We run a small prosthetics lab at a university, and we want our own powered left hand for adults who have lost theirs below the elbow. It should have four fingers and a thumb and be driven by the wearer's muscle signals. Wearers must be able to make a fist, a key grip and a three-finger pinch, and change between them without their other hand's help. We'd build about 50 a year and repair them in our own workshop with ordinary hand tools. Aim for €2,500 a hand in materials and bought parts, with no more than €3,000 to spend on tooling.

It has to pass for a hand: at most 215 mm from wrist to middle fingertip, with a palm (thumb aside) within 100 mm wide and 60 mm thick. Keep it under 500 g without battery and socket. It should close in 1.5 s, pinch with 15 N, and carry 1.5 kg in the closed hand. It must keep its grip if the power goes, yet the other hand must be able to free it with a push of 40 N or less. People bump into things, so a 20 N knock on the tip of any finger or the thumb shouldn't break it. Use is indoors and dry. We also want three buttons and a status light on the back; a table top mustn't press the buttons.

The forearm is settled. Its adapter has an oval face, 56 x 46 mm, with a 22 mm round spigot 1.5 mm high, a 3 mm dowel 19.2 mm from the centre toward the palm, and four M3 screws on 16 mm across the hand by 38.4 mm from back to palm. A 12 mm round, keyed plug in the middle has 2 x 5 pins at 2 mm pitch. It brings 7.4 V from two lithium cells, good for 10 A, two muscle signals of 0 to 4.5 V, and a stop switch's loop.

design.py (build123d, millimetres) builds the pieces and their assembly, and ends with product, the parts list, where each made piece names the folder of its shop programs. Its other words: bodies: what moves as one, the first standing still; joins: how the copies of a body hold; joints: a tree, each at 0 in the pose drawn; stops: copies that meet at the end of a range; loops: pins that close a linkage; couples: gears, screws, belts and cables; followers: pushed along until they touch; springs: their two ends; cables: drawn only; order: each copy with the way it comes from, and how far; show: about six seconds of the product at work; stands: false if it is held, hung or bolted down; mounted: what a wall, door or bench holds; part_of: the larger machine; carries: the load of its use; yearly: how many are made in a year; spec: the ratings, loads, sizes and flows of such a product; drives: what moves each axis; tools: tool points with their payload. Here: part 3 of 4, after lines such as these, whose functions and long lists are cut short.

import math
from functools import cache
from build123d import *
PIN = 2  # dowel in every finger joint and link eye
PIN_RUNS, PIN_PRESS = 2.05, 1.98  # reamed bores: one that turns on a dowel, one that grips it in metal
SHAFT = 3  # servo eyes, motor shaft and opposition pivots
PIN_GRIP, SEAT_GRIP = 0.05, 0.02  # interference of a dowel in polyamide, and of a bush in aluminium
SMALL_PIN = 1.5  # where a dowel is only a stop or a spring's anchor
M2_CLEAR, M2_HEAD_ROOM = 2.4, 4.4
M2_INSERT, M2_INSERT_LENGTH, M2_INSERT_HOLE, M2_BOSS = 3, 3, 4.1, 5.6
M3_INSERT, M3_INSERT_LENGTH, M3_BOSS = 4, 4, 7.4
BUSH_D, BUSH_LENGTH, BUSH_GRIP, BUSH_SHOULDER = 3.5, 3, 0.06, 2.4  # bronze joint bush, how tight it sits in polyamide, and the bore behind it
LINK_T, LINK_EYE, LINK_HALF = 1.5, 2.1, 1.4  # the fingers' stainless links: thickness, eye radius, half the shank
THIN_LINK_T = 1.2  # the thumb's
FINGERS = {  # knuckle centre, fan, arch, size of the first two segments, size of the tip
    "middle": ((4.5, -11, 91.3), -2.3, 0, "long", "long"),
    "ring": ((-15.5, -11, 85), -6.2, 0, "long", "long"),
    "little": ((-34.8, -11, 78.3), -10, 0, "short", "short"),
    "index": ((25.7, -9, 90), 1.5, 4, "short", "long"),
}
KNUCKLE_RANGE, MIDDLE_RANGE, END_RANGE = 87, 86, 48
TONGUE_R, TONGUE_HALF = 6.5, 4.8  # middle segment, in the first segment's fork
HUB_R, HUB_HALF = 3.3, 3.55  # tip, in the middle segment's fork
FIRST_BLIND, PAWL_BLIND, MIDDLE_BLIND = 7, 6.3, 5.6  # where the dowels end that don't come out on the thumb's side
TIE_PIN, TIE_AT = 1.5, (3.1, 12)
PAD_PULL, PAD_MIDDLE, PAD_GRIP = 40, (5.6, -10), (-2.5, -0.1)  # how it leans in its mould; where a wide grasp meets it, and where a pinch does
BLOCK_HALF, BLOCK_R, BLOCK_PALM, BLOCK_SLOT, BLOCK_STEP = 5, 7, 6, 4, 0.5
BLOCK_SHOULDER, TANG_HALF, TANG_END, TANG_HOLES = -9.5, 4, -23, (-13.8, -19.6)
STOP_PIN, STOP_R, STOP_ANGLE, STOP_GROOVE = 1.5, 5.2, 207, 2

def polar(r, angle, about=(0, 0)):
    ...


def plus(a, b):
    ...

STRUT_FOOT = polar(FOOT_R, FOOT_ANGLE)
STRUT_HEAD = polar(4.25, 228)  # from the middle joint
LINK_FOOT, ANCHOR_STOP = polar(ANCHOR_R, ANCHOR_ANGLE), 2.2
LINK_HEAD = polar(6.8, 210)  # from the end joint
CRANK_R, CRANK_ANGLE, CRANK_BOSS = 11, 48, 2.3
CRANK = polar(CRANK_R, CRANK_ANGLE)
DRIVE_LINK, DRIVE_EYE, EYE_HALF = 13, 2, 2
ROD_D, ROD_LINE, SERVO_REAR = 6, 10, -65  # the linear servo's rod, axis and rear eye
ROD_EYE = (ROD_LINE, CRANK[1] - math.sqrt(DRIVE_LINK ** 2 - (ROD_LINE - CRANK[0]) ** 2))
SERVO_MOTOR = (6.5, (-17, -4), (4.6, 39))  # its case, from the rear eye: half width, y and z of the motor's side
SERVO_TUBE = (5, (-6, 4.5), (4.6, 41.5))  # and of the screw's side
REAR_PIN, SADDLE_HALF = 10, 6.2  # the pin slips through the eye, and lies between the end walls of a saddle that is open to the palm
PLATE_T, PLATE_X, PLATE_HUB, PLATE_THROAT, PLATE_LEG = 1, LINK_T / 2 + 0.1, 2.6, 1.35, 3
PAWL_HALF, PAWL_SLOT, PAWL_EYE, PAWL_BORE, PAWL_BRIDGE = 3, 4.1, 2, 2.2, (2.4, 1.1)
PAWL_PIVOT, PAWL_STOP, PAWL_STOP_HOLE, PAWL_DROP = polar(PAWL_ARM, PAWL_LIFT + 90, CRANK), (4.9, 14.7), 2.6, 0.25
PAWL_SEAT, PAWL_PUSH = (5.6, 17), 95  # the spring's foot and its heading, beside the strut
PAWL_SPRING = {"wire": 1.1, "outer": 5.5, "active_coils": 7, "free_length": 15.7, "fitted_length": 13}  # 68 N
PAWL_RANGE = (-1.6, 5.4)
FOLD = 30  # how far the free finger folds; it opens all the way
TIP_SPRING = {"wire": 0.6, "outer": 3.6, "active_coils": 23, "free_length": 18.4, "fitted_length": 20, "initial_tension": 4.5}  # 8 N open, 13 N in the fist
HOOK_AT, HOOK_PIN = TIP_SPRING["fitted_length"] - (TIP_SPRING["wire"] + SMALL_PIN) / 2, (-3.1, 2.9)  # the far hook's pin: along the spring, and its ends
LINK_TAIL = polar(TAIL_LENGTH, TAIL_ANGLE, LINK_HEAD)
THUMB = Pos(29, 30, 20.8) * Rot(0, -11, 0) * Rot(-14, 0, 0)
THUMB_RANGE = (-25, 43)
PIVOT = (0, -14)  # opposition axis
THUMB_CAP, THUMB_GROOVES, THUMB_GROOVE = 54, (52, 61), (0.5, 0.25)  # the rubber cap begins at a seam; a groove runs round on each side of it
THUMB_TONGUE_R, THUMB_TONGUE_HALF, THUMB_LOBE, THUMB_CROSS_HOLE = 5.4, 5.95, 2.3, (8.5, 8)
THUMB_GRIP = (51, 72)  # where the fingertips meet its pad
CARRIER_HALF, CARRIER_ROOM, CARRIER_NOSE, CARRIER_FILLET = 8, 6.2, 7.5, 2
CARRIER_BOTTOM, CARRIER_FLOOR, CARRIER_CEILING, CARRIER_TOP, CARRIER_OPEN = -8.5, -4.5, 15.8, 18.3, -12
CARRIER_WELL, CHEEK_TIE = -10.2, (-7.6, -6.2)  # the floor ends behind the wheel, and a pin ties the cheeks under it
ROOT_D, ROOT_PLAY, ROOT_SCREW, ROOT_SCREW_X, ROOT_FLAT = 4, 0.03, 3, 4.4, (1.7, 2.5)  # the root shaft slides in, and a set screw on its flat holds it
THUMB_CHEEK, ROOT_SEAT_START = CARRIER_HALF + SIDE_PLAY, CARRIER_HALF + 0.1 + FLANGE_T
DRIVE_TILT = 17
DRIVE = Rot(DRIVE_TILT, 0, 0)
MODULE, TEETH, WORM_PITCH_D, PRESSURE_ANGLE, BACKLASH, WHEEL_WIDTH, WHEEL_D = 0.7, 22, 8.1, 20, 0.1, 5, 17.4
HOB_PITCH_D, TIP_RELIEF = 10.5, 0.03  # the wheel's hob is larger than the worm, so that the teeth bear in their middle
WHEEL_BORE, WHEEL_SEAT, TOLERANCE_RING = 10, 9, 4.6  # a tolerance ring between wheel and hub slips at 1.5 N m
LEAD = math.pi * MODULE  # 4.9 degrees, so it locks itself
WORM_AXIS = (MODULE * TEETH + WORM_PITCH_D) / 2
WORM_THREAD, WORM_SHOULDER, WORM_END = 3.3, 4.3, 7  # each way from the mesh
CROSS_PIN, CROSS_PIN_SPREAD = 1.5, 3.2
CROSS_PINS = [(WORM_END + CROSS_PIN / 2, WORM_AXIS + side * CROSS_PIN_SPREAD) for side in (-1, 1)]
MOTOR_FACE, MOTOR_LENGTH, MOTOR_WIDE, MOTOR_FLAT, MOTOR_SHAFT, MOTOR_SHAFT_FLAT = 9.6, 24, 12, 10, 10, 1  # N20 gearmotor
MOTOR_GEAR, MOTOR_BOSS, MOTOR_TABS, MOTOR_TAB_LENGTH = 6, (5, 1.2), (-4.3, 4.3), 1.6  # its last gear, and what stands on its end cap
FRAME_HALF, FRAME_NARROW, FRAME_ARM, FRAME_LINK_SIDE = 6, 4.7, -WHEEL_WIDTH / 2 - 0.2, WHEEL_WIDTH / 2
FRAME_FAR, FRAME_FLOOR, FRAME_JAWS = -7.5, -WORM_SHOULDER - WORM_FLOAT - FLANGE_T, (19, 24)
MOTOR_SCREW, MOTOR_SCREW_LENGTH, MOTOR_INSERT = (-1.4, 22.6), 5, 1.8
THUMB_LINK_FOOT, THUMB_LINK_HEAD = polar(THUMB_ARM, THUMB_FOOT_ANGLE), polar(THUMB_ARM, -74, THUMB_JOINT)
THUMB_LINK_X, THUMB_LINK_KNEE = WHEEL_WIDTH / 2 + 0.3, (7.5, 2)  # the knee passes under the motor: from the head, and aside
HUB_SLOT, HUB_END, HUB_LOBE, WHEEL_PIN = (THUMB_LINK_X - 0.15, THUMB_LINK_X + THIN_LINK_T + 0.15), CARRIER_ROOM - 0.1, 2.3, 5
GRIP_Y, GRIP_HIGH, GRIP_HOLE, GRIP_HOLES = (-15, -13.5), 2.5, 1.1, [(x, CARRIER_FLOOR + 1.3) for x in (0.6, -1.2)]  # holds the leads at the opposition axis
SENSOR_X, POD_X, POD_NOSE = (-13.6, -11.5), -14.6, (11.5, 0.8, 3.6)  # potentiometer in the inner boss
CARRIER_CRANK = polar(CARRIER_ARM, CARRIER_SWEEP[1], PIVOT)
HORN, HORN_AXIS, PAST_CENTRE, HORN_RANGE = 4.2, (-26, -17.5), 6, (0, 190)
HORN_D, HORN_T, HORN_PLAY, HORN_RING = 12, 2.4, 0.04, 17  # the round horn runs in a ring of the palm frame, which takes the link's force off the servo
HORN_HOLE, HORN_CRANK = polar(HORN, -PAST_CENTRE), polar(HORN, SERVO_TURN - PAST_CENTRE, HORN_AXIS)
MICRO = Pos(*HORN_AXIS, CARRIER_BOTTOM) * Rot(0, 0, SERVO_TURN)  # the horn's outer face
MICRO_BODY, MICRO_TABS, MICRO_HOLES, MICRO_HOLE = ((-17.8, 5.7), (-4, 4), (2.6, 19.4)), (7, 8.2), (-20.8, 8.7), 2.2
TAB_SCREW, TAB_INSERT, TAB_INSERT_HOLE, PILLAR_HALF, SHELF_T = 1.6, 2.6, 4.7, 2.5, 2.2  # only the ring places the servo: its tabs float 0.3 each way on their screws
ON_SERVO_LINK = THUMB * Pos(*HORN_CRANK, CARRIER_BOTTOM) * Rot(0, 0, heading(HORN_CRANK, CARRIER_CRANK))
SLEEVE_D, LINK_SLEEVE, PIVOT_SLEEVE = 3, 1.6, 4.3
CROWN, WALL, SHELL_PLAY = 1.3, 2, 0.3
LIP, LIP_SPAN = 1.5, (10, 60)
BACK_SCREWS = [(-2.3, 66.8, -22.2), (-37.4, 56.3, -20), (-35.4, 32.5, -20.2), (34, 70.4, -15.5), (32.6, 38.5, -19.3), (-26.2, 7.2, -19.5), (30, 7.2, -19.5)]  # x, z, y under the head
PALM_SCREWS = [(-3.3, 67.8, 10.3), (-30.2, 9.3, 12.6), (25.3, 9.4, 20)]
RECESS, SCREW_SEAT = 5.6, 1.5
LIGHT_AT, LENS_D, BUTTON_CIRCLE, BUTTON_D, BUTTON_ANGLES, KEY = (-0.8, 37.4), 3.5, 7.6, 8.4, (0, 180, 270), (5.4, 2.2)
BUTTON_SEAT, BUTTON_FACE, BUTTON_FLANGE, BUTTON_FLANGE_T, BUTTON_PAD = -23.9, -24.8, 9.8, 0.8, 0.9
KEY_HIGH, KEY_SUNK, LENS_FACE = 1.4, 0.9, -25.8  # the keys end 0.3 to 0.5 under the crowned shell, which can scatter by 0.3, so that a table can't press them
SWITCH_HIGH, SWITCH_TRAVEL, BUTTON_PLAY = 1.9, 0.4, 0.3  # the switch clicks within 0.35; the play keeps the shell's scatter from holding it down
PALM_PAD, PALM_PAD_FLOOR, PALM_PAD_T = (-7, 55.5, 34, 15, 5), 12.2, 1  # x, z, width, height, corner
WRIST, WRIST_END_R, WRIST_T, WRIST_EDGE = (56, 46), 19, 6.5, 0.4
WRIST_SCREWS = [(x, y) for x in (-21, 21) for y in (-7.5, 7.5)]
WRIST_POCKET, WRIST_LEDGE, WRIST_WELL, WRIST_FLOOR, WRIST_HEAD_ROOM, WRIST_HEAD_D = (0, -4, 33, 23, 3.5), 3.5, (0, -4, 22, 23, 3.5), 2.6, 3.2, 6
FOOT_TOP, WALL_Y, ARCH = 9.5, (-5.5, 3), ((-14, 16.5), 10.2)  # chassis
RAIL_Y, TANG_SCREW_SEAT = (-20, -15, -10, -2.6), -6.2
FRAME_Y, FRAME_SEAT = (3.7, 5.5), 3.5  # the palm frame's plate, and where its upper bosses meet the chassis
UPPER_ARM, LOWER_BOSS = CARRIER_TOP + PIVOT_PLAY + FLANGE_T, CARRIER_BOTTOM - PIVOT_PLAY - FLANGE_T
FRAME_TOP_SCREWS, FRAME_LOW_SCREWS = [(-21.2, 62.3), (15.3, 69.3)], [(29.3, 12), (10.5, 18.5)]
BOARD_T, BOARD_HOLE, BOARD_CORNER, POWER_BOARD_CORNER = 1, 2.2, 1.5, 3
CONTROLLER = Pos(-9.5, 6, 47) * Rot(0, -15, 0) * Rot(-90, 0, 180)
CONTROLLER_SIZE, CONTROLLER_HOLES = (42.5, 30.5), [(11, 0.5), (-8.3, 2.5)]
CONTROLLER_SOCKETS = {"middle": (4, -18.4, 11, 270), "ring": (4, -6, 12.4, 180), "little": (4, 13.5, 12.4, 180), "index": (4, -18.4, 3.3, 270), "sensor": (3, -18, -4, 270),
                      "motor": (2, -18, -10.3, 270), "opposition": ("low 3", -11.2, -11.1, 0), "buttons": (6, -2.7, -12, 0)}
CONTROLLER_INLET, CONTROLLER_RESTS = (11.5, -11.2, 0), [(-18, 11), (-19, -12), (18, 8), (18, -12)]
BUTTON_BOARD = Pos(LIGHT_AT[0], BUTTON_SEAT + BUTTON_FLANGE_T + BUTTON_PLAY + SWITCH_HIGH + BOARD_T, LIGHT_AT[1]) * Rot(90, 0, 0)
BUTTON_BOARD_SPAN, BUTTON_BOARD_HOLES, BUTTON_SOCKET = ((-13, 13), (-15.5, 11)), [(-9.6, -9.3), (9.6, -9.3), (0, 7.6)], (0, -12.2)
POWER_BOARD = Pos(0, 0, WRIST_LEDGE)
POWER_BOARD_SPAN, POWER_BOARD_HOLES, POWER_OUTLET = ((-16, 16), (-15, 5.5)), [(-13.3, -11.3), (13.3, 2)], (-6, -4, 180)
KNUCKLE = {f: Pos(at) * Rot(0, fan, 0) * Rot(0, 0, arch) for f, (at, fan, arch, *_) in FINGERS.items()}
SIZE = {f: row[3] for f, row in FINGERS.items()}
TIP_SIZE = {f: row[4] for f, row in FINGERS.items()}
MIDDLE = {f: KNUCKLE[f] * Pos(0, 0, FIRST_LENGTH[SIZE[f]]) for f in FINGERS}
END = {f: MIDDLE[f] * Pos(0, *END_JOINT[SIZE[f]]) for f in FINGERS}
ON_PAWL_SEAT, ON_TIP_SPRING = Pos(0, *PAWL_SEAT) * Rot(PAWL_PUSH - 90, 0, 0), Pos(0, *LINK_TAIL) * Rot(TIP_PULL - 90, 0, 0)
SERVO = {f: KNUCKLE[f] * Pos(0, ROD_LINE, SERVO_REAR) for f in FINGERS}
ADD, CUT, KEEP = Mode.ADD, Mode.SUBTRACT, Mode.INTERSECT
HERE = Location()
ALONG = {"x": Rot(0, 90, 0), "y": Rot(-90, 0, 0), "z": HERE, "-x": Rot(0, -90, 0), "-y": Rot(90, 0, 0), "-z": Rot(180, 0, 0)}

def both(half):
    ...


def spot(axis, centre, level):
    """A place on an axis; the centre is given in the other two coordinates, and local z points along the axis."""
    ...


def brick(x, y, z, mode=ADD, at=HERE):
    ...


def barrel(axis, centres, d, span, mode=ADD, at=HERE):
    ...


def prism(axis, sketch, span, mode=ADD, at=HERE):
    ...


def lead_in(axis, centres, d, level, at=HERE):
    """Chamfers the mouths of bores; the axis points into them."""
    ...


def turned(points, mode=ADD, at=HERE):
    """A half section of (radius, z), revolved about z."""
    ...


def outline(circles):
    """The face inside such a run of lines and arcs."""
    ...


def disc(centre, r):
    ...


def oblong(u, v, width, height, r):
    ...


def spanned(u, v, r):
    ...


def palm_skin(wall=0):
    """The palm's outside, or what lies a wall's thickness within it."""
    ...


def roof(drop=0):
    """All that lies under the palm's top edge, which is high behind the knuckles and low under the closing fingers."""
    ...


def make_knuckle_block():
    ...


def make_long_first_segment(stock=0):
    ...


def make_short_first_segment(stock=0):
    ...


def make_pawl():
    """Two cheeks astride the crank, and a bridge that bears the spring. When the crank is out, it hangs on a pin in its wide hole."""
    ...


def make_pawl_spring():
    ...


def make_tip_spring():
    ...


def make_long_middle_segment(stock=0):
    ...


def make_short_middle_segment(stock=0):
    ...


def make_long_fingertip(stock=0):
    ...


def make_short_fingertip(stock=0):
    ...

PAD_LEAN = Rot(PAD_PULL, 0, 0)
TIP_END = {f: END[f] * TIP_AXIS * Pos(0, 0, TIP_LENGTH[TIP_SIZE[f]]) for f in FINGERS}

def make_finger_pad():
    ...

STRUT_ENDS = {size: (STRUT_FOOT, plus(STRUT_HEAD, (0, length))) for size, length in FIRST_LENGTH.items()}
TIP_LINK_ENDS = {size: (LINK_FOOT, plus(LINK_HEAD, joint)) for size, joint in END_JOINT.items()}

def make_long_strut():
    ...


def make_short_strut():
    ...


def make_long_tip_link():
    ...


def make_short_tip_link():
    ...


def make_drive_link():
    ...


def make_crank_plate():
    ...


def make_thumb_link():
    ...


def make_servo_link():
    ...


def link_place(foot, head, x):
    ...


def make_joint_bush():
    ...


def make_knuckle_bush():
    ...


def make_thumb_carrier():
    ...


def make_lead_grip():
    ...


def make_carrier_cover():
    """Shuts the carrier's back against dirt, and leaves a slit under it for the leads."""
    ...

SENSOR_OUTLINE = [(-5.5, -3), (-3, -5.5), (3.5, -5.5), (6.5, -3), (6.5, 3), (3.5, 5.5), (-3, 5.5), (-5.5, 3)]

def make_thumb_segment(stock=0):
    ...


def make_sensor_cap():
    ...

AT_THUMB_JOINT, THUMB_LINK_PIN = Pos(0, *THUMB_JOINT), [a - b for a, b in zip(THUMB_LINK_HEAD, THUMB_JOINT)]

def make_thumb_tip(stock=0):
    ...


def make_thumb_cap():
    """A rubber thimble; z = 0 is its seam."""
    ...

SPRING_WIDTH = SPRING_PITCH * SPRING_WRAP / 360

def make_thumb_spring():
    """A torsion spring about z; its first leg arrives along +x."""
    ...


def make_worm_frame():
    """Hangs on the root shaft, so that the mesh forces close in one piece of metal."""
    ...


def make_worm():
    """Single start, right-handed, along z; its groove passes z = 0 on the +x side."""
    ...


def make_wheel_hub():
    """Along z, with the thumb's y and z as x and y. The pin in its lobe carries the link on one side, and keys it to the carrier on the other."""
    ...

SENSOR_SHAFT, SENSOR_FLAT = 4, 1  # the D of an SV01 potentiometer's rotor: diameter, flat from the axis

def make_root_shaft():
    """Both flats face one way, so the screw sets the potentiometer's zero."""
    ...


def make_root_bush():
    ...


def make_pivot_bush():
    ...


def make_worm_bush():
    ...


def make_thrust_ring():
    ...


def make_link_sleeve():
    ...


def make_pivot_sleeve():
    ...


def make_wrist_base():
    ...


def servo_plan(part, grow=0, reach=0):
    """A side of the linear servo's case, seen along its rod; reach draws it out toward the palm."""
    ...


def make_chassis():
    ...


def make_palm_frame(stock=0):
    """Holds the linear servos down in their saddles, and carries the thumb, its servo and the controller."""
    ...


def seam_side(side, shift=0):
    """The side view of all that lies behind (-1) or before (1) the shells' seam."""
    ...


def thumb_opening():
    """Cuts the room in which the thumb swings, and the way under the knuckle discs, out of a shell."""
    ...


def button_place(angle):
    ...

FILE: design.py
def make_back_shell():
    board = BUTTON_BOARD.position.Y - BOARD_T
    posts = [plus(LIGHT_AT, hole) for hole in BUTTON_BOARD_HOLES]
    with BuildPart() as lip:
        prism("x", seam_side(-1, LIP) & outline(spanned((-12, 5), LIP_SPAN, 0)), (-50, -30))
        add(palm_skin(WALL / 2 + 0.1), mode=KEEP)
    with BuildPart() as room:
        add(palm_skin(WALL))
        for x, z, head in BACK_SCREWS:
            barrel("y", [(x, z)], RECESS + 2, (-30, head + SCREW_SEAT), CUT)
        barrel("y", posts, M2_BOSS, (-30, board), CUT)
        barrel("y", [LIGHT_AT], 2 * BUTTON_CIRCLE + BUTTON_FLANGE + 2, (-30, BUTTON_SEAT + BUTTON_PAD), CUT)
    with BuildPart() as shell:
        add(palm_skin())
        prism("x", seam_side(-1), both(60), KEEP)
        add(lip.part)
        add(room.part, mode=CUT)
        add(roof(), mode=KEEP)
        thumb_opening()
        for x, z, head in BACK_SCREWS:
            barrel("y", [(x, z)], RECESS, (-30, head), CUT)
            barrel("y", [(x, z)], M2_CLEAR, (-30, head + SCREW_SEAT), CUT)
            barrel("y", [(x, z)], M2_BOSS + 0.5, (head + SCREW_SEAT, head + SCREW_SEAT + 8), CUT)
        barrel("y", posts, M2_INSERT, (board - 3.6, board), CUT)
        barrel("y", [LIGHT_AT], LENS_D + 0.1, (-30, board), CUT)
        for angle in BUTTON_ANGLES:
            barrel("z", [(0, 0)], BUTTON_D + 0.5, (0, 5), CUT, button_place(angle))
            prism("z", button_flange(0.25), (-1, BUTTON_FLANGE_T), CUT, button_place(angle))
    return shell.part

def make_palm_shell():
    wall = POD_X - 0.9
    with BuildPart() as rebate:
        prism("x", seam_side(-1, LIP + 0.2) & outline(spanned((-12, 5), (LIP_SPAN[0] - 0.8, LIP_SPAN[1] + 0.8), 0)), (-50, -30))
        add(palm_skin(WALL / 2 - 0.1), mode=KEEP)
    with BuildPart() as room:
        add(palm_skin(WALL))
        add(roof(WALL - 0.2) + Solid.make_box(120, 30, 120, Plane((-60, -32, -10))), mode=KEEP)
        for x, z, head in PALM_SCREWS:
            barrel("y", [(x, z)], M2_HEAD_ROOM + 2.4, (head - SCREW_SEAT, 30), CUT)
        brick((wall - 1.4, wall + 2), (-10, 20), (CARRIER_BOTTOM - 2, 11.4), CUT, THUMB)  # screens the servo from the thumb's opening
    with BuildPart() as shell:
        add(palm_skin())
        prism("x", seam_side(1), both(60), KEEP)
        add(room.part, mode=CUT)
        add(rebate.part, mode=CUT)
        add(roof(), mode=KEEP)
        thumb_opening()
        for x, z, head in PALM_SCREWS:
            barrel("y", [(x, z)], M2_HEAD_ROOM, (head, 30), CUT)
            barrel("y", [(x, z)], M2_CLEAR, (head - SCREW_SEAT, 30), CUT)
        prism("y", outline([(u, v, r + 0.15) for u, v, r in oblong(*PALM_PAD)]), (PALM_PAD_FLOOR, 20), CUT)
    return shell.part


def make_palm_pad():
    with BuildPart() as pad:
        prism("z", outline(oblong(0, 0, *PALM_PAD[2:])), (0, PALM_PAD_T))
    return pad.part


def button_flange(grow=0):
    """Its lug keeps the cap from turning."""
    return disc((0, 0), BUTTON_FLANGE / 2 + grow) + outline(spanned((0, BUTTON_FLANGE / 2 + 0.7 + grow), both(1 + grow), 0))


BUTTON_HIGH = BUTTON_SEAT + BUTTON_FLANGE_T - BUTTON_FACE


def make_button_cap():
    with BuildPart() as cap:
        barrel("z", [(0, 0)], BUTTON_D, (0, BUTTON_HIGH))
        chamfer(cap.edges().sort_by(Axis.Z)[-1], 0.3)
        prism("z", button_flange(), (0, BUTTON_FLANGE_T))
        brick(both(KEY[0] / 2 + 0.05), both(KEY[1] / 2 + 0.05), (BUTTON_HIGH - KEY_SUNK, BUTTON_HIGH), CUT)
    return cap.part


def make_button_key():
    """The raised bar by which a button is found without looking."""
    with BuildPart() as key:
        brick(both(KEY[0] / 2), both(KEY[1] / 2), (0, KEY_HIGH))
        fillet(key.edges().group_by(Axis.Z)[-1], 0.3)
    return key.part


def make_lens():
    high = BUTTON_SEAT + BUTTON_PAD - LENS_FACE
    with BuildPart() as lens:
        turned([(0, -0.6), (2.2, -0.6), (2.2, 0), (LENS_D / 2, 0), (LENS_D / 2, high - 0.3), (LENS_D / 2 - 0.5, high), (0, high)])
    return lens.part


def bare_board(span, holes, corner=BOARD_CORNER):
    with BuildPart() as board:
        prism("z", outline(spanned(*span, corner)), (0, BOARD_T))
        barrel("z", holes, BOARD_HOLE, (0, BOARD_T), CUT)
    return board.part


CONTROLLER_SPAN = (both(CONTROLLER_SIZE[0] / 2), both(CONTROLLER_SIZE[1] / 2))


def make_controller():
    return bare_board(CONTROLLER_SPAN, CONTROLLER_HOLES)


def make_button_board():
    return bare_board(BUTTON_BOARD_SPAN, BUTTON_BOARD_HOLES)


def make_power_board():
    return bare_board(POWER_BOARD_SPAN, POWER_BOARD_HOLES, POWER_BOARD_CORNER)


# ================================================================ bought parts
def dowel(d, length):
    with BuildPart() as pin:
        turned([(0, 0), (0.4 * d, 0), (d / 2, 0.1 * d), (d / 2, length - 0.1 * d), (0.4 * d, length), (0, length)])
    return pin.part


def knurled_pin(d, length):
    """A dowel for polyamide: the straight knurl at z = 0 goes in last, and keeps it from walking."""
    with BuildPart() as pin:
        add(dowel(d, length))
        prism("z", outline([polar(d / 2 + (0.02 if k % 2 else -0.05), 15 * k) for k in range(24)]), (0.15 * d, 1.8))
    return pin.part


def shank(d, length):
    return [(0, -length), (0.38 * d, -length), (d / 2, 0.12 * d - length), (d / 2, 0)]


def hexagon(across_flats):
    return outline([polar(across_flats / math.sqrt(3), 60 * k) for k in range(6)])


def cap_screw(d, length):
    head, key = {2: (3.8, 1.5), 2.5: (4.5, 2), 3: (5.5, 2.5)}[d]
    with BuildPart() as screw:
        turned(shank(d, length) + [(head / 2, 0), (head / 2, 0.9 * d), (head / 2 - 0.08 * d, d), (0, d)])
        prism("z", hexagon(key), (0.45 * d, d), CUT)
    return screw.part


def pan_screw(d, length):
    with BuildPart() as screw:
        turned(shank(d, length) + [(d, 0), (d, 0.35 * d), (0.6 * d, 0.8 * d), (0, 0.8 * d)])
        brick(both(d / 2), both(d / 10), (0.35 * d, d), CUT)
        brick(both(d / 10), both(d / 2), (0.35 * d, d), CUT)
    return screw.part


def set_screw(length):
    with BuildPart() as screw:
        turned(shank(2, length) + [(0, 0)])
        prism("z", hexagon(0.9), (-0.8, 0), CUT)
    return screw.part


def ring(bore, d, span):
    with BuildPart() as part:
        barrel("z", [(0, 0)], d, span)
        barrel("z", [(0, 0)], bore, span, CUT)
    return part.part


ROD_LENGTH, ROD_REACH, ROD_TRAVEL = 34, ROD_EYE[1] - SERVO_REAR, (44.8, 60.8)  # eye to eye: in the open hand, and at the servo's own ends


def make_finger_servo():
    with BuildPart() as case:
        for side in (SERVO_MOTOR, SERVO_TUBE):
            prism("z", servo_plan(side), side[2])
        prism("x", outline([(0, 0, 3), (3, 5), (-3, 5)]), both(EYE_HALF))
        barrel("x", [(0, 0)], SHAFT, both(5), CUT)
        barrel("z", [(0, 0)], ROD_D + 0.1, (7.5, 45), CUT)
    return case.part


def make_servo_rod():
    """It ends in a clevis."""
    with BuildPart() as rod:
        barrel("z", [(0, 0)], ROD_D, (-ROD_LENGTH, 2.6))
        chamfer(rod.edges().sort_by(Axis.Z)[-1], 0.8)
        brick(both(LINK_T / 2 + 0.1), both(5), (-CRANK_BOSS - 0.4, 5), CUT)
        barrel("x", [(0, 0)], PIN_PRESS, both(5), CUT)
    return rod.part


def make_micro_servo():
    with BuildPart() as case:
        prism("z", outline(spanned(*MICRO_BODY[:2], 1)), MICRO_BODY[2])
        prism("z", outline(spanned((MICRO_HOLES[0] - 2.2, MICRO_HOLES[1] + 2.2), both(2.6), 2)), MICRO_TABS)
        barrel("z", [(x, 0) for x in MICRO_HOLES], MICRO_HOLE, MICRO_TABS, CUT)
        barrel("z", [(0, 0)], 4, (0, 5), CUT)
    return case.part


def make_servo_horn():
    with BuildPart() as horn:
        barrel("z", [(0, 0)], HORN_D, (0, HORN_T))
        barrel("z", [(0, 0)], 3.9, (0, 4.9))
        barrel("z", [HORN_HOLE], 2, (0, HORN_T), CUT)  # M2
    return horn.part


def make_thumb_motor():
    """Its flats face along x."""
    with BuildPart() as motor:
        barrel("z", [(0, 0)], MOTOR_WIDE, (-MOTOR_LENGTH, -9))
        brick(both(MOTOR_FLAT / 2), both(10), (-30, 0), KEEP)
        brick(both(MOTOR_FLAT / 2), both(MOTOR_WIDE / 2), (-9, 0))
        barrel("z", [(0, 0)], 4, (0, 0.7))
        barrel("z", [(0, 0)], MOTOR_BOSS[0], (-MOTOR_LENGTH - MOTOR_BOSS[1], -MOTOR_LENGTH))
        for y in MOTOR_TABS:
            brick(both(0.75), (y - 0.15, y + 0.15), (-MOTOR_LENGTH - MOTOR_TAB_LENGTH, -MOTOR_LENGTH))
        barrel("z", [(0, 0)], SHAFT + 0.06, (-3, 1), CUT)
        barrel("z", [(0, 0)], MOTOR_GEAR + 0.4, (-3, -1.5), CUT)
    return motor.part


def make_motor_shaft():
    with BuildPart() as shaft:
        barrel("z", [(0, 0)], SHAFT, (-2.9, MOTOR_SHAFT))
        barrel("z", [(0, 0)], MOTOR_GEAR, (-2.9, -1.6))
        brick((-5, -MOTOR_SHAFT_FLAT), both(5), (1.4, 12), CUT)
    return shaft.part


def make_worm_wheel():
    """Along z, with the thumb's y and z as x and y. Its rim and its gaps wrap round the worm."""
    pitch_r, flank, wrap = MODULE * TEETH / 2, math.radians(PRESSURE_ANGLE), 80
    base, root, throat = pitch_r * math.cos(flank), pitch_r - 1.25 * MODULE, pitch_r + MODULE

    def half_gap(r):
        roll = math.acos(min(base / r, 1))
        return math.degrees(((LEAD + BACKLASH) / 4 + TIP_RELIEF * (max(r - pitch_r, 0) / MODULE) ** 2) / pitch_r - math.tan(flank) + flank + math.tan(roll) - roll)

    left, right = ([Vector(polar(r, 90 + side * half_gap(r))) for r in (root, base, (base + pitch_r) / 2, pitch_r, (pitch_r + throat) / 2, WHEEL_D / 2)] for side in (1, -1))
    worm, lead = Axis((0, pitch_r + HOB_PITCH_D / 2, 0), (1, 0, 0)), LEAD * HOB_PITCH_D / WORM_PITCH_D
    start = Face(Wire([Edge.make_spline(left), Edge.make_line(left[-1], right[-1]), Edge.make_spline(right[::-1]), Edge.make_line(right[0], left[0])]))
    thread = Plane(worm.position, x_dir=(0, -1, 0), z_dir=worm.direction) * Edge.make_helix(lead, lead * wrap / 360, HOB_PITCH_D / 2)
    gap = Pos(-lead * wrap / 720, 0, 0) * Solid.sweep(start, Wire([thread]), is_frenet=True).rotate(worm, -wrap / 2)
    with BuildPart() as wheel:
        Cylinder(WHEEL_D / 2, WHEEL_WIDTH)
        Torus(WORM_AXIS, WORM_AXIS - throat, mode=CUT)
        with PolarLocations(0, TEETH, DRIVE_TILT + 180 / TEETH):
            add(gap, mode=CUT)
        barrel("z", [(0, 0)], WHEEL_BORE, both(5), CUT)
        lead_in("-z", [(0, 0)], WHEEL_BORE, WHEEL_WIDTH / 2)
    return wheel.part


def make_tolerance_ring():
    return ring(WHEEL_SEAT - SEAT_GRIP, WHEEL_BORE + SEAT_GRIP, both(TOLERANCE_RING / 2))


SENSOR_ROTOR = 5.6


def make_thumb_sensor():
    with BuildPart() as case:
        prism("x", outline(SENSOR_OUTLINE), SENSOR_X)
        barrel("x", [(0, 0)], SENSOR_ROTOR + 0.1, SENSOR_X, CUT)
    return case.part


def make_sensor_rotor():
    with BuildPart() as rotor:
        prism("z", disc((0, 0), SENSOR_ROTOR / 2) - (disc((0, 0), SENSOR_SHAFT / 2) & outline(spanned((-5, SENSOR_FLAT), both(5), 0))), (SENSOR_X[0] + 0.1, SENSOR_X[1] - 0.1))
    return rotor.part


def make_switch():
    with BuildPart() as switch:
        brick(both(2.1), both(1.4), (0, SWITCH_HIGH - SWITCH_TRAVEL))
        barrel("z", [(0, 0)], 1.6, (0.3, SWITCH_HIGH), CUT)
    return switch.part


def make_switch_plunger():
    with BuildPart() as plunger:
        barrel("z", [(0, 0)], 1.5, (0.3 + SWITCH_TRAVEL, SWITCH_HIGH))
    return plunger.part


def signal_plug(ways):
    """JST SH, Pico-Clasp for two ways, Hirose DF52 for the low three, Pico-EZmate for four: half width, y and z of the socket, then of the plug, whose leads go to -y. The EZmate's comes from above."""
    if ways == 4:
        return (3.3, (-2.5, 2), (0, 1.3)), (2.5, (-2.7, 1.3), (0.25, 1.55))
    if ways == "low 3":
        return (2.3, (-1.5, 1.3), (0, 1.75)), (1.7, (-2.7, 0.6), (0.2, 1.5))
    if ways == 2:
        return (2.05, (-3.5, 1.9), (0, 3.2)), (1.4, (-5.2, 0.2), (0.5, 2.4))
    return (ways / 2 + 1, (-2.6, 1.7), (0, 2.9)), (ways / 2 + 0.4, (-4.4, 0.6), (0.5, 2.4))


POWER_PLUG = (7.9, (-3.1, 3.1), (0, 2)), (6.4, (-4.6, 1.8), (0.3, 1.7))  # Molex Pico-Lock, 8 ways


def plug_body(sizes, rib=0, mode=ADD):
    """A corner is cut off, so that it goes in one way only."""
    half, y, z = sizes[1]
    half, (axis, (low, high), span) = half + rib, ("z", y, z) if z[1] > sizes[0][2][1] else ("y", z, y)
    prism(axis, outline([(-half, low), (half, low), (half, high - 0.5), (half - 0.5, high), (-half, high)]), span, mode)


def socket(sizes):
    half, y, z = sizes[0]
    with BuildPart() as part:
        brick(both(half), y, z)
        plug_body(sizes, mode=CUT)
    return part.part


def plug(sizes):
    with BuildPart() as part:
        plug_body(sizes, 0.015)  # friction ribs
    return part.part


def make_wrist_socket():
    with BuildPart() as part:
        brick(both(5.2), both(2.1), (-3.2, 0))
        with Locations(Pos(0, 0, -3.2)), GridLocations(2, 2, 5, 2):
            Box(0.7, 0.7, 5.6, mode=CUT)
    return part.part


# ================================================================ places
def on_board(board, x, y, turn, level=BOARD_T):
    return board * Pos(x, y, level) * Rot(0, 0, turn)


def across(frame, centre, start):
    return frame * spot("x", centre, start)


def sized(sizes, size):
    return [f for f in FINGERS if sizes[f] == size]


WAYS = {2: "Two-way", 3: "Three-way", "low 3": "Low three-way", 4: "Four-way", 6: "Six-way"}
SOCKETS = {name: (ways, on_board(CONTROLLER, *at)) for name, (ways, *at) in CONTROLLER_SOCKETS.items()}
SOCKETS["button board"] = (6, BUTTON_BOARD * Pos(*BUTTON_SOCKET) * Rot(0, 180, 0))
POWER_SOCKETS = [on_board(POWER_BOARD, *POWER_OUTLET), on_board(CONTROLLER, *CONTROLLER_INLET)]
IN_THUMB, THUMB_END = THUMB * DRIVE, THUMB * AT_THUMB_JOINT
ON_WORM = IN_THUMB * Plane((0, 0, WORM_AXIS), x_dir=(0, 0, -1), z_dir=(0, 1, 0)).location
ON_MOTOR = ON_WORM * Pos(0, 0, MOTOR_FACE) * Rot(180, 0, 0)
BUTTONS = [button_place(angle) for angle in BUTTON_ANGLES]

if __name__ == "__main__":
    first = {"long": make_long_first_segment(), "short": make_short_first_segment()}
    middle = {"long": make_long_middle_segment(), "short": make_short_middle_segment()}
    tip = {"long": make_long_fingertip(), "short": make_short_fingertip()}
    strut = {"long": make_long_strut(), "short": make_short_strut()}
    tip_link = {"long": make_long_tip_link(), "short": make_short_tip_link()}
    block, finger_pad, joint_bush, knuckle_bush, drive_link = make_knuckle_block(), make_finger_pad(), make_joint_bush(), make_knuckle_bush(), make_drive_link()
    servo, rod, pivot_bush, root_bush, link_sleeve = make_finger_servo(), make_servo_rod(), make_pivot_bush(), make_root_bush(), make_link_sleeve()
    plate, pawl, pawl_spring, tip_spring = make_crank_plate(), make_pawl(), make_pawl_spring(), make_tip_spring()
    cap, key, switch, plunger = make_button_cap(), make_button_key(), make_switch(), make_switch_plunger()
    pin = {length: knurled_pin(PIN, length) for length in (6, 8, 12, 14, 16, 20)}
    stop_pin, tie_pin, pawl_stop, hook_pin = knurled_pin(STOP_PIN, 16), knurled_pin(TIE_PIN, 8), knurled_pin(SMALL_PIN, 12), knurled_pin(SMALL_PIN, HOOK_PIN[1] - HOOK_PIN[0])
    foot_pin, rod_pin, rear_pin, cross_pin = dowel(PIN, 10), dowel(PIN, 6), dowel(SHAFT, REAR_PIN), dowel(CROSS_PIN, 2 * FRAME_HALF)
    m2_cap, m2_pan = {length: cap_screw(2, length) for length in (5, 6, 8)}, {length: pan_screw(2, length) for length in (4, 5)}
    tang_screw, wrist_screw, tab_screw, tab_insert = cap_screw(2.5, 8), cap_screw(3, 8), pan_screw(TAB_SCREW, 4), ring(TAB_SCREW, TAB_INSERT, (-M2_INSERT_LENGTH, 0))
    m2_insert, m3_insert = ring(2, M2_INSERT, (-M2_INSERT_LENGTH, 0)), ring(3, M3_INSERT, (-M3_INSERT_LENGTH, 0))
    sockets, plugs = ({ways: part(signal_plug(ways)) for ways in WAYS} for part in (socket, plug))
    power_socket, power_plug = socket(POWER_PLUG), plug(POWER_PLUG)
    knuckle_seats = [at * spot(axis, (0, 0), x) for at in KNUCKLE.values() for axis, x in (("x", -BLOCK_HALF), ("-x", BLOCK_HALF))]
    root_seats = [THUMB * spot(axis, (0, 0), x) for axis, x in (("-x", -ROOT_SEAT_START), ("x", ROOT_SEAT_START))]
    button_holes = [BUTTON_BOARD * Pos(*hole) * ALONG["-z"] for hole in BUTTON_BOARD_HOLES]
    micro_holes = [THUMB * MICRO * Pos(x, 0, MICRO_TABS[1]) for x in MICRO_HOLES]
    cranks = [THUMB * spot("-z", at, CARRIER_BOTTOM) for at in (CARRIER_CRANK, HORN_CRANK)]

    assembly = Compound(children=[
        HERE * make_chassis(),  # Chassis-1
        HERE * make_wrist_base(),  # Wrist base-1
        HERE * make_palm_frame(),  # Palm frame-1
        HERE * make_back_shell(),  # Back shell-1
        HERE * make_palm_shell(),  # Palm shell-1
        Plane((PALM_PAD[0], PALM_PAD_FLOOR, PALM_PAD[1]), x_dir=(1, 0, 0), z_dir=(0, 1, 0)).location * make_palm_pad(),  # Palm pad-1
        *[spot("-z", at, WRIST_HEAD_ROOM) * wrist_screw for at in WRIST_SCREWS],  # Wrist screw
        *[spot("-z", at, WRIST_T) * m3_insert for at in WRIST_SCREWS],  # Wrist insert
        *[spot("-y", (x, z), y) * m2_cap[5] for x, z, y in BACK_SCREWS],  # Back screw
        *[spot("-y", (x, z), y + SCREW_SEAT) * m2_insert for x, z, y in BACK_SCREWS],  # Back insert
        *[spot("y", (x, z), y) * m2_cap[5] for x, z, y in PALM_SCREWS],  # Palm screw
        *[spot("y", (x, z), y - SCREW_SEAT) * m2_insert for x, z, y in PALM_SCREWS],  # Palm insert
        *[spot("y", at, FRAME_Y[1]) * m2_pan[5] for at in FRAME_TOP_SCREWS],  # Upper frame screw
        *[spot("y", at, FRAME_SEAT) * m2_insert for at in FRAME_TOP_SCREWS],  # Upper frame insert
        *[spot("-y", at, WALL_Y[1] - 3) * m2_cap[6] for at in FRAME_LOW_SCREWS],  # Lower frame screw
        *[spot("-y", at, WALL_Y[1]) * m2_insert for at in FRAME_LOW_SCREWS],  # Lower frame insert

        *[at * block for at in KNUCKLE.values()],  # Knuckle block
        *[at * spot("-y", (0, z), TANG_SCREW_SEAT) * tang_screw for at in KNUCKLE.values() for z in TANG_HOLES],  # Tang screw
        *[at * knuckle_bush for at in knuckle_seats],  # Knuckle bush
        *[KNUCKLE[f] * first["long"] for f in sized(SIZE, "long")],  # Long first segment
        *[KNUCKLE[f] * first["short"] for f in sized(SIZE, "short")],  # Short first segment
        *[MIDDLE[f] * middle["long"] for f in sized(SIZE, "long")],  # Long middle segment
        *[MIDDLE[f] * middle["short"] for f in sized(SIZE, "short")],  # Short middle segment
        *[END[f] * tip["long"] for f in sized(TIP_SIZE, "long")],  # Long fingertip
        *[END[f] * tip["short"] for f in sized(TIP_SIZE, "short")],  # Short fingertip
        *[at * PAD_LEAN * finger_pad for at in TIP_END.values()],  # Finger pad
        *[KNUCKLE[f] * link_place(*STRUT_ENDS["long"], -LINK_T / 2) * strut["long"] for f in sized(SIZE, "long")],  # Long strut
        *[KNUCKLE[f] * link_place(*STRUT_ENDS["short"], -LINK_T / 2) * strut["short"] for f in sized(SIZE, "short")],  # Short strut
        *[MIDDLE[f] * link_place(*TIP_LINK_ENDS["long"], -LINK_T / 2) * tip_link["long"] for f in sized(SIZE, "long")],  # Long tip link
        *[MIDDLE[f] * link_place(*TIP_LINK_ENDS["short"], -LINK_T / 2) * tip_link["short"] for f in sized(SIZE, "short")],  # Short tip link
        *[across(at, (0, 0), x) * joint_bush for at in MIDDLE.values() for x in (-TONGUE_HALF, TONGUE_HALF - BUSH_LENGTH)],  # Middle bush
        *[across(at, (0, 0), x) * joint_bush for at in END.values() for x in (-HUB_HALF, HUB_HALF - BUSH_LENGTH)],  # End bush
        *[across(at, (0, 0), -8) * pin[16] for at in KNUCKLE.values()],  # Knuckle pin
        *[across(at, polar(STOP_R, STOP_ANGLE), -8) * stop_pin for at in KNUCKLE.values()],  # Stop pin
        *[across(at, STRUT_FOOT, -5) * foot_pin for at in KNUCKLE.values()],  # Strut foot pin
        *[across(at, CRANK, -PAWL_HALF) * rod_pin for at in KNUCKLE.values()],  # Crank pin
        *[at * Plane.YZ.offset(x).location * plate for at in KNUCKLE.values() for x in (-PLATE_X - PLATE_T, PLATE_X)],  # Crank plate
        *[at * pawl for at in KNUCKLE.values()],  # Pawl
        *[across(at, PAWL_PIVOT, -6) * pin[12] for at in KNUCKLE.values()],  # Pawl pin
        *[across(at, PAWL_STOP, -6) * pawl_stop for at in KNUCKLE.values()],  # Pawl stop
        *[at * ON_PAWL_SEAT * pawl_spring for at in KNUCKLE.values()],  # Pawl spring
        *[at * ON_TIP_SPRING * tip_spring for at in END.values()],  # Tip spring
        *[at * ON_TIP_SPRING * spot("-y", (0, HOOK_AT), HOOK_PIN[1]) * hook_pin for at in END.values()],  # Hook pin
        *[across(at, (0, 0), -8) * pin[16] for at in MIDDLE.values()],  # Middle pin
        *[across(at, STRUT_HEAD, -4) * pin[8] for at in MIDDLE.values()],  # Strut head pin
        *[across(at, LINK_FOOT, FIRST_BLIND - 14.3) * pin[14] for at in MIDDLE.values()],  # Anchor pin
        *[across(at, TIE_AT, -4) * tie_pin for at in MIDDLE.values()],  # Tie pin
        *[across(at, (0, 0), MIDDLE_BLIND - 12) * pin[12] for at in END.values()],  # End pin
        *[across(at, LINK_HEAD, -3) * pin[6] for at in END.values()],  # Link head pin
        *[at * link_place(CRANK, ROD_EYE, -LINK_T / 2) * drive_link for at in KNUCKLE.values()],  # Drive link
        *[across(at, ROD_EYE, -ROD_D / 2) * rod_pin for at in KNUCKLE.values()],  # Rod pin
        *[at * servo for at in SERVO.values()],  # Finger servo
        *[at * Pos(0, 0, ROD_REACH) * rod for at in SERVO.values()],  # Servo rod
        *[across(at, (0, 0), -REAR_PIN / 2) * rear_pin for at in SERVO.values()],  # Rear pin

        THUMB * make_thumb_carrier(),  # Thumb carrier-1
        THUMB * make_carrier_cover(),  # Carrier cover-1
        *[THUMB * spot(axis, PIVOT, z) * pivot_bush for axis, z in (("-z", LOWER_BOSS), ("z", UPPER_ARM))],  # Pivot bush
        THUMB * spot("-z", PIVOT, CARRIER_FLOOR) * dowel(SHAFT, 8),  # Pivot pin-1
        THUMB * spot("z", PIVOT, CARRIER_TOP) * make_pivot_sleeve(),  # Pivot sleeve-1
        THUMB * spot("z", PIVOT, CARRIER_TOP + PIVOT_SLEEVE) * m2_cap[8],  # Pivot screw-1
        THUMB * MICRO * make_micro_servo(),  # Opposition servo-1
        THUMB * MICRO * make_servo_horn(),  # Servo horn-1
        *[at * tab_screw for at in micro_holes],  # Servo screw
        *[at * Pos(0, 0, MICRO_TABS[0] - MICRO_TABS[1]) * tab_insert for at in micro_holes],  # Servo insert
        ON_SERVO_LINK * Pos(0, 0, -(LINK_SLEEVE + THIN_LINK_T) / 2) * make_servo_link(),  # Servo link-1
        *[at * link_sleeve for at in cranks],  # Link sleeve
        cranks[0] * Pos(0, 0, LINK_SLEEVE) * m2_pan[5],  # Crank screw-1
        cranks[1] * Pos(0, 0, LINK_SLEEVE) * m2_pan[4],  # Horn screw-1
        THUMB * make_thumb_segment(),  # Thumb segment-1
        THUMB * ALONG["x"] * make_root_shaft(),  # Root shaft-1
        *[at * root_bush for at in root_seats],  # Root bush
        THUMB * spot("-z", (ROOT_SCREW_X, 0), -ROOT_FLAT[0] - ROOT_SCREW) * set_screw(ROOT_SCREW),  # Root screw-1
        THUMB * Plane.YZ.location * make_wheel_hub(),  # Wheel hub-1
        THUMB * Plane.YZ.location * make_tolerance_ring(),  # Tolerance ring-1
        THUMB * Plane.YZ.location * make_worm_wheel(),  # Worm wheel-1
        across(THUMB, THUMB_LINK_FOOT, HUB_SLOT[0]) * dowel(PIN, WHEEL_PIN),  # Wheel pin-1
        across(THUMB, CHEEK_TIE, -CARRIER_HALF) * dowel(SMALL_PIN, 2 * CARRIER_HALF),  # Cheek pin-1
        THUMB * Plane.XZ.offset(-GRIP_Y[1]).location * make_lead_grip(),  # Lead grip-1
        IN_THUMB * make_worm_frame(),  # Worm frame-1
        ON_WORM * make_worm(),  # Worm-1
        ON_WORM * spot("-z", (0, 0), FRAME_FLOOR) * make_worm_bush(),  # Worm bush-1
        ON_WORM * spot("-z", (0, 0), WORM_END) * make_thrust_ring(),  # Thrust ring-1
        *[across(IN_THUMB, at, -FRAME_HALF) * cross_pin for at in CROSS_PINS],  # Cross pin
        ON_MOTOR * make_thumb_motor(),  # Thumb motor-1
        ON_MOTOR * make_motor_shaft(),  # Motor shaft-1

        IN_THUMB * spot("-z", MOTOR_SCREW, WORM_AXIS - MOTOR_FLAT / 2 - MOTOR_SCREW_LENGTH) * set_screw(MOTOR_SCREW_LENGTH),  # Motor screw-1
        IN_THUMB * spot("-z", MOTOR_SCREW, MOTOR_INSERT) * m2_insert,  # Motor insert-1
        IN_THUMB * make_thumb_sensor(),  # Thumb sensor-1
        THUMB * ALONG["x"] * make_sensor_rotor(),  # Sensor rotor-1
        IN_THUMB * make_sensor_cap(),  # Sensor cap-1
        THUMB * link_place(THUMB_LINK_FOOT, THUMB_LINK_HEAD, THUMB_LINK_X) * make_thumb_link(),  # Thumb link-1
        THUMB_END * make_thumb_tip(),  # Thumb tip-1
        THUMB * Pos(0, THUMB_GRIP[0], THUMB_CAP) * make_thumb_cap(),  # Thumb cap-1
        *[across(THUMB_END, (0, 0), x) * joint_bush for x in (-THUMB_TONGUE_HALF, THUMB_TONGUE_HALF - BUSH_LENGTH)],  # Thumb bush
        across(THUMB_END, (0, 0), -10) * pin[20],  # Thumb pin-1
        across(THUMB, THUMB_LINK_HEAD, -6) * pin[12],  # Thumb link pin-1
        THUMB_END * DRIVE * Plane.YZ.offset(-SPRING_WIDTH / 2).location * make_thumb_spring(),  # Thumb spring-1

        CONTROLLER * make_controller(),  # Controller-1
        *[on_board(CONTROLLER, *hole, 0) * m2_pan[4] for hole in CONTROLLER_HOLES],  # Controller screw
        *[CONTROLLER * Pos(*hole) * m2_insert for hole in CONTROLLER_HOLES],  # Controller insert
        POWER_BOARD * make_power_board(),  # Power board-1
        *[on_board(POWER_BOARD, *hole, 0) * m2_pan[4] for hole in POWER_BOARD_HOLES],  # Power board screw
        POWER_BOARD * make_wrist_socket(),  # Wrist socket-1
        BUTTON_BOARD * make_button_board(),  # Button board-1
        *[at * m2_pan[4] for at in button_holes],  # Button board screw
        *[at * Pos(0, 0, -BOARD_T) * m2_insert for at in button_holes],  # Button board insert
        *[at * Pos(0, 0, -BUTTON_PLAY - SWITCH_HIGH) * switch for at in BUTTONS],  # Switch
        *[at * Pos(0, 0, -BUTTON_PLAY - SWITCH_HIGH) * plunger for at in BUTTONS],  # Switch plunger
        *[at * cap for at in BUTTONS],  # Button cap
        *[at * Pos(0, 0, BUTTON_HIGH - KEY_SUNK) * key for at in BUTTONS],  # Button key
        spot("-y", LIGHT_AT, BUTTON_SEAT + BUTTON_PAD) * make_lens(),  # Lens-1
        *[at * sockets[2] for ways, at in SOCKETS.values() if ways == 2],  # Two-way socket
        *[at * plugs[2] for ways, at in SOCKETS.values() if ways == 2],  # Two-way plug
        *[at * sockets[3] for ways, at in SOCKETS.values() if ways == 3],  # Three-way socket
        *[at * plugs[3] for ways, at in SOCKETS.values() if ways == 3],  # Three-way plug
        *[at * sockets["low 3"] for ways, at in SOCKETS.values() if ways == "low 3"],  # Low three-way socket
        *[at * plugs["low 3"] for ways, at in SOCKETS.values() if ways == "low 3"],  # Low three-way plug
        *[at * sockets[4] for ways, at in SOCKETS.values() if ways == 4],  # Four-way socket
        *[at * plugs[4] for ways, at in SOCKETS.values() if ways == 4],  # Four-way plug
        *[at * sockets[6] for ways, at in SOCKETS.values() if ways == 6],  # Six-way socket
        *[at * plugs[6] for ways, at in SOCKETS.values() if ways == 6],  # Six-way plug
        *[at * power_socket for at in POWER_SOCKETS],  # Power socket
        *[at * power_plug for at in POWER_SOCKETS],  # Power plug
    ])


# ================================================================ product
PAYLOAD = 1.5
KNOCK = 20  # N that a digit bears at its tip when it lies on its stops; between them its breakaway or slip clutch lets go first


def point(frame, *at):
    return list((frame * Pos(*at)).position)


def way(frame, *step):
    return list((frame * Pos(*step)).position - frame.position)


def copies(piece, count, start=0):
    return [f"{piece}-{start + k + 1}" for k in range(count)]


def put(names, frame=HERE, *moves):
    """Copies that come in by these moves, which run from their place outward."""
    step = {"put": [names] if isinstance(names, str) else names}
    if len(moves) == 1:
        return {**step, "from": list(Vector(way(frame, *moves[0])).normalized()), "travel": Vector(moves[0]).length}
    return {**step, "path": [way(frame, *move) for move in moves]} if moves else step


def group(name, *steps):
    return {"group": name, "steps": list(steps)}


def hinge(name, on, moves, frame, centre, axis=(-1, 0, 0), span=None):
    return {"name": name, "type": "hinge", "on": on, "moves": moves, "at": point(frame, *centre), "axis": way(frame, *axis), **({"range": span} if span else {})}


def loop(a, b, frame, centre, axis=(1, 0, 0)):
    return {"between": [a, b], "at": point(frame, *centre), "axis": way(frame, *axis)}


def pressed(pairs):
    return [[a, b, "press"] for a, b in pairs]


def finger(f):
    """One finger's bodies, joins, joints, drive and order."""
    k, at, bend, end = list(FINGERS).index(f), KNUCKLE[f], MIDDLE[f], END[f]

    def one(piece, sizes=None):
        return f"{sizes[f].title()} {piece}-{sized(sizes, sizes[f]).index(f) + 1}" if sizes else f"{piece}-{k + 1}"

    def two(piece):
        return copies(piece, 2, 2 * k)

    first, middle, tip, strut, link = one("first segment", SIZE), one("middle segment", SIZE), one("fingertip", TIP_SIZE), one("strut", SIZE), one("tip link", SIZE)
    first_pins, middle_pins = [*(one(f"{pin} pin") for pin in ("Knuckle", "Stop", "Pawl", "Middle", "Anchor")), one("Pawl stop")], [one(f"{pin} pin") for pin in ("Strut head", "Tie", "End")]
    left, right, block, rod = (-20, 0, 0), (20, 0, 0), one("Knuckle block"), one("Servo rod")
    return {
        "bodies": {f"{f} first": [first, *first_pins, one("Pawl spring")], f"{f} middle": [middle, *middle_pins, *two("Middle bush")],
                   f"{f} tip": [tip, one("Finger pad"), one("Link head pin"), one("Hook pin"), one("Tip spring"), *two("End bush")], f"{f} strut": [strut], f"{f} link": [link],
                   f"{f} crank": [*two("Crank plate"), one("Crank pin")], f"{f} pawl": [one("Pawl")], f"{f} drive link": [one("Drive link")], f"{f} rod": [rod, one("Rod pin")]},
        "joins": pressed([*((pin, first) for pin in first_pins), *((part, middle) for part in middle_pins + two("Middle bush")), *((part, tip) for part in [one("Link head pin"), one("Hook pin"), *two("End bush")]),
                          *((part, block) for part in [one("Strut foot pin"), *two("Knuckle bush")]), (one("Rod pin"), rod), *((one("Crank pin"), plate) for plate in two("Crank plate"))]) + [[one("Finger pad"), tip, "glue"]],
        "joints": [{**hinge(f"{f} knuckle", "palm", f"{f} first", at, (0, 0, 0), span=(0, KNUCKLE_RANGE - 2)), "after": {f"{f} breakaway": 0}},
                   hinge(f"{f} middle joint", f"{f} first", f"{f} middle", bend, (0, 0, 0)),
                   hinge(f"{f} end joint", f"{f} middle", f"{f} tip", end, (0, 0, 0)),
                   hinge(f"{f} strut foot", "palm", f"{f} strut", at, (0, *STRUT_FOOT)),
                   hinge(f"{f} link anchor", f"{f} first", f"{f} link", bend, (0, *LINK_FOOT)),
                   {**hinge(f"{f} breakaway", f"{f} first", f"{f} crank", at, (0, 0, 0), span=(-FOLD, KNUCKLE_RANGE - 2 - FOLD)), "after": {f"{f} knuckle": FOLD}, "holds_by": [one("Pawl"), one("Crank pin")]},
                   hinge(f"{f} pawl", f"{f} first", f"{f} pawl", at, (0, *PAWL_PIVOT), (1, 0, 0), PAWL_RANGE),
                   hinge(f"{f} crank", f"{f} crank", f"{f} drive link", at, (0, *CRANK)),
                   {"name": f"{f} stroke", "type": "slide", "on": "palm", "moves": f"{f} rod", "at": point(SERVO[f], 0, 0, SERVO_TUBE[2][1] - 5), "axis": way(at, 0, 0, -1), "range": [ROD_REACH - end for end in ROD_TRAVEL[::-1]],
                    "after": {f"{f} breakaway": 0}}],
        "loops": [loop(f"{f} strut", f"{f} middle", bend, (0, *STRUT_HEAD)), loop(f"{f} link", f"{f} tip", end, (0, *LINK_HEAD)), loop(f"{f} drive link", f"{f} rod", at, (0, *ROD_EYE))],
        "followers": [{"joint": f"{f} pawl", "between": [one("Pawl"), one("Crank pin")], "toward": -1}],
        "stops": [{"joint": f"{f} pawl", "at": PAWL_RANGE[0], "between": [one("Pawl"), one("Pawl stop")]}],
        "springs": [{"copy": one("Pawl spring"), "from": [f"{f} pawl", point(at, 0, *PAWL_SEAT)], "to": [f"{f} first", point(at * ON_PAWL_SEAT, 0, 0, PAWL_SPRING["fitted_length"])]},
                    {"copy": one("Tip spring"), "from": [f"{f} link", point(end, 0, *LINK_TAIL)], "to": [f"{f} tip", point(end * ON_TIP_SPRING, 0, 0, TIP_SPRING["fitted_length"])]}],
        # 105 N rated, 150 N stalled, 13 mm/s over 15 of stroke. The rated torque is for the least lever, 8.2 in the fist; it is 9 open and 10.9 in a pinch.
        # The controller holds a grip to 1.05 N m, or to nine tenths of the finger's measured trip where that is less. At 1.05 a long finger's pad gives 7 N when straight and 11 N in a pinch, less friction.
        "drives": [{"joint": f"{f} knuckle", "by": [one("Finger servo"), rod], "rated": 0.86, "peak": 1.05, "speed": 73}],
        "tools": [{"on": tip, "at": point(TIP_END[f], 0, *PAD_GRIP), "payload_kg": PAYLOAD / 5}],
        "loads": [{"on": tip, "newtons": KNOCK, "way": (0, -1, 0), "at": point(TIP_END[f], 0, *PAD_MIDDLE)}],
        "order": [
            group(f"{f} tip", put(tip), put(two("End bush")[0], at, left), put(two("End bush")[1], at, right), put(one("Tip spring"), end * ON_TIP_SPRING, (0, 0, -25)),
                  put(one("Hook pin"), end * ON_TIP_SPRING, (0, 15, 0)), put(link, at, (0, -8, -18)), put(one("Link head pin"), at, left), put(one("Finger pad"), TIP_END[f] * PAD_LEAN, (0, 15, 0))),
            group(f"{f} block", put(block), put(two("Knuckle bush")[0], at, left), put(two("Knuckle bush")[1], at, right)),
            group(f"{f} crank", put(one("Crank pin")), put(two("Crank plate")[0], at, left), put(one("Drive link"), at, right), put(two("Crank plate")[1], at, right)),
            group(f"{f} first", put(first), put(one("Pawl spring"), at * ON_PAWL_SEAT, (0, 0, -40)), put(one("Pawl"), at, (0, 6, -30)), put(one("Pawl stop"), at, left)),
            group(f"{f} servo", put([one("Finger servo"), rod]), put(one("Rear pin"), at, left)),
            group(f"{f} finger", put(middle), put(two("Middle bush")[0], at, left), put(two("Middle bush")[1], at, right), put(f"@{f} tip", at, (0, -3, 45)),
                  put([one("End pin"), one("Tie pin")], at, left), put(f"@{f} first", at, (0, 0, -20)), put([one("Middle pin"), one("Anchor pin")], at, left), put(strut, at, (0, 8.4, -60)),
                  put([one("Strut head pin"), one("Pawl pin")], at, left), put(f"@{f} crank", at, (0, -1, -1.2), (0, 0, -2), (0, 25, 0)), put(f"@{f} block", at, (0, 0, -20)),
                  put([one("Strut foot pin"), one("Knuckle pin"), one("Stop pin")], at, left), put(f"@{f} servo", at, (0, 35, 0)), put(one("Rod pin"), at, left)),
            put(f"@{f} finger", at, (0, 45, 0)), put(two("Tang screw"), at, (0, -20, 0))],
    }


THUMB_PARTS = {
    "bodies": {"carrier": ["Thumb carrier-1", "Carrier cover-1", "Pivot pin-1", "Pivot sleeve-1", "Pivot screw-1", "Link sleeve-1", "Crank screw-1", "Root shaft-1", "Root screw-1",
                           "Wheel hub-1", "Tolerance ring-1", "Worm wheel-1", "Wheel pin-1", "Cheek pin-1", "Lead grip-1", "Sensor rotor-1"],
               "horn": ["Servo horn-1", "Link sleeve-2", "Horn screw-1"], "servo link": ["Servo link-1"],
               "thumb": ["Thumb segment-1", *copies("Root bush", 2), "Worm frame-1", "Worm bush-1", "Thrust ring-1", *copies("Cross pin", 2), "Thumb motor-1", "Motor screw-1", "Motor insert-1", "Thumb sensor-1",
                         "Sensor cap-1", "Thumb pin-1", "Thumb spring-1"],
               "worm": ["Worm-1", "Motor shaft-1"],
               "thumb tip": ["Thumb tip-1", "Thumb cap-1", *copies("Thumb bush", 2), "Thumb link pin-1"], "thumb link": ["Thumb link-1"]},
    "joins": pressed([*((part, "Palm frame-1") for part in copies("Pivot bush", 2)), ("Pivot pin-1", "Thumb carrier-1"), ("Cheek pin-1", "Thumb carrier-1"),
                      ("Wheel pin-1", "Wheel hub-1"), ("Tolerance ring-1", "Wheel hub-1"), ("Worm wheel-1", "Tolerance ring-1"),
                      *((part, "Thumb segment-1") for part in [*copies("Root bush", 2), "Motor insert-1", "Thumb pin-1"]), *((part, "Worm frame-1") for part in ["Worm bush-1", "Thrust ring-1", *copies("Cross pin", 2)]),
                      *((part, "Thumb tip-1") for part in [*copies("Thumb bush", 2), "Thumb link pin-1"])])
    + [["Sensor cap-1", "Thumb segment-1", "glue"], ["Carrier cover-1", "Thumb carrier-1", "glue"], ["Lead grip-1", "Thumb carrier-1", "glue"], ["Thumb cap-1", "Thumb tip-1", "glue"]],
    "joints": [hinge("opposition", "palm", "horn", THUMB * MICRO, (0, 0, 2), (0, 0, 1), HORN_RANGE), hinge("carrier pivot", "palm", "carrier", THUMB, (*PIVOT, 5), (0, 0, 1)),
               hinge("horn crank", "horn", "servo link", THUMB, (*HORN_CRANK, CARRIER_BOTTOM - LINK_SLEEVE / 2), (0, 0, 1)),
               hinge("thumb root", "carrier", "thumb", THUMB, (0, 0, 0), (1, 0, 0), THUMB_RANGE), hinge("worm", "thumb", "worm", ON_WORM, (0, 0, 0), (0, 0, 1)),
               hinge("thumb end joint", "thumb", "thumb tip", THUMB_END, (0, 0, 0), (1, 0, 0)), hinge("thumb link foot", "carrier", "thumb link", THUMB, (THUMB_LINK_X + THIN_LINK_T / 2, *THUMB_LINK_FOOT), (1, 0, 0))],
    "loops": [loop("servo link", "carrier", THUMB, (*CARRIER_CRANK, CARRIER_BOTTOM - LINK_SLEEVE / 2), (0, 0, 1)), loop("thumb link", "thumb tip", THUMB, (THUMB_LINK_X + THIN_LINK_T / 2, *THUMB_LINK_HEAD))],
    "drives": [{"joint": "opposition", "by": ["Opposition servo-1", "Servo horn-1"], "rated": 0.11, "peak": 0.22, "speed": 470},  # at the horn; the carrier swings its 80 degrees in 0.4 s
               # 30 % of 0.235 N m, and 260 rpm at 7.4 V, through a greased 22:1 worm that passes 33 %; peak at the controller's 1.05 A limit.
               # The pad's lever is 49 in a key grip, which gives 10 N rated and 21 N at the peak, and 60 in a pinch.
               {"joint": "thumb root", "by": ["Thumb motor-1", "Motor shaft-1"], "rated": 0.51, "peak": 1.05, "speed": 71}],
    "tools": [{"on": "Thumb tip-1", "at": point(THUMB, 0, *THUMB_GRIP), "payload_kg": PAYLOAD / 5}],
    "loads": [{"on": "Thumb tip-1", "newtons": KNOCK, "way": (0, 0.8, -0.6), "at": point(THUMB, 0, *THUMB_GRIP)}],
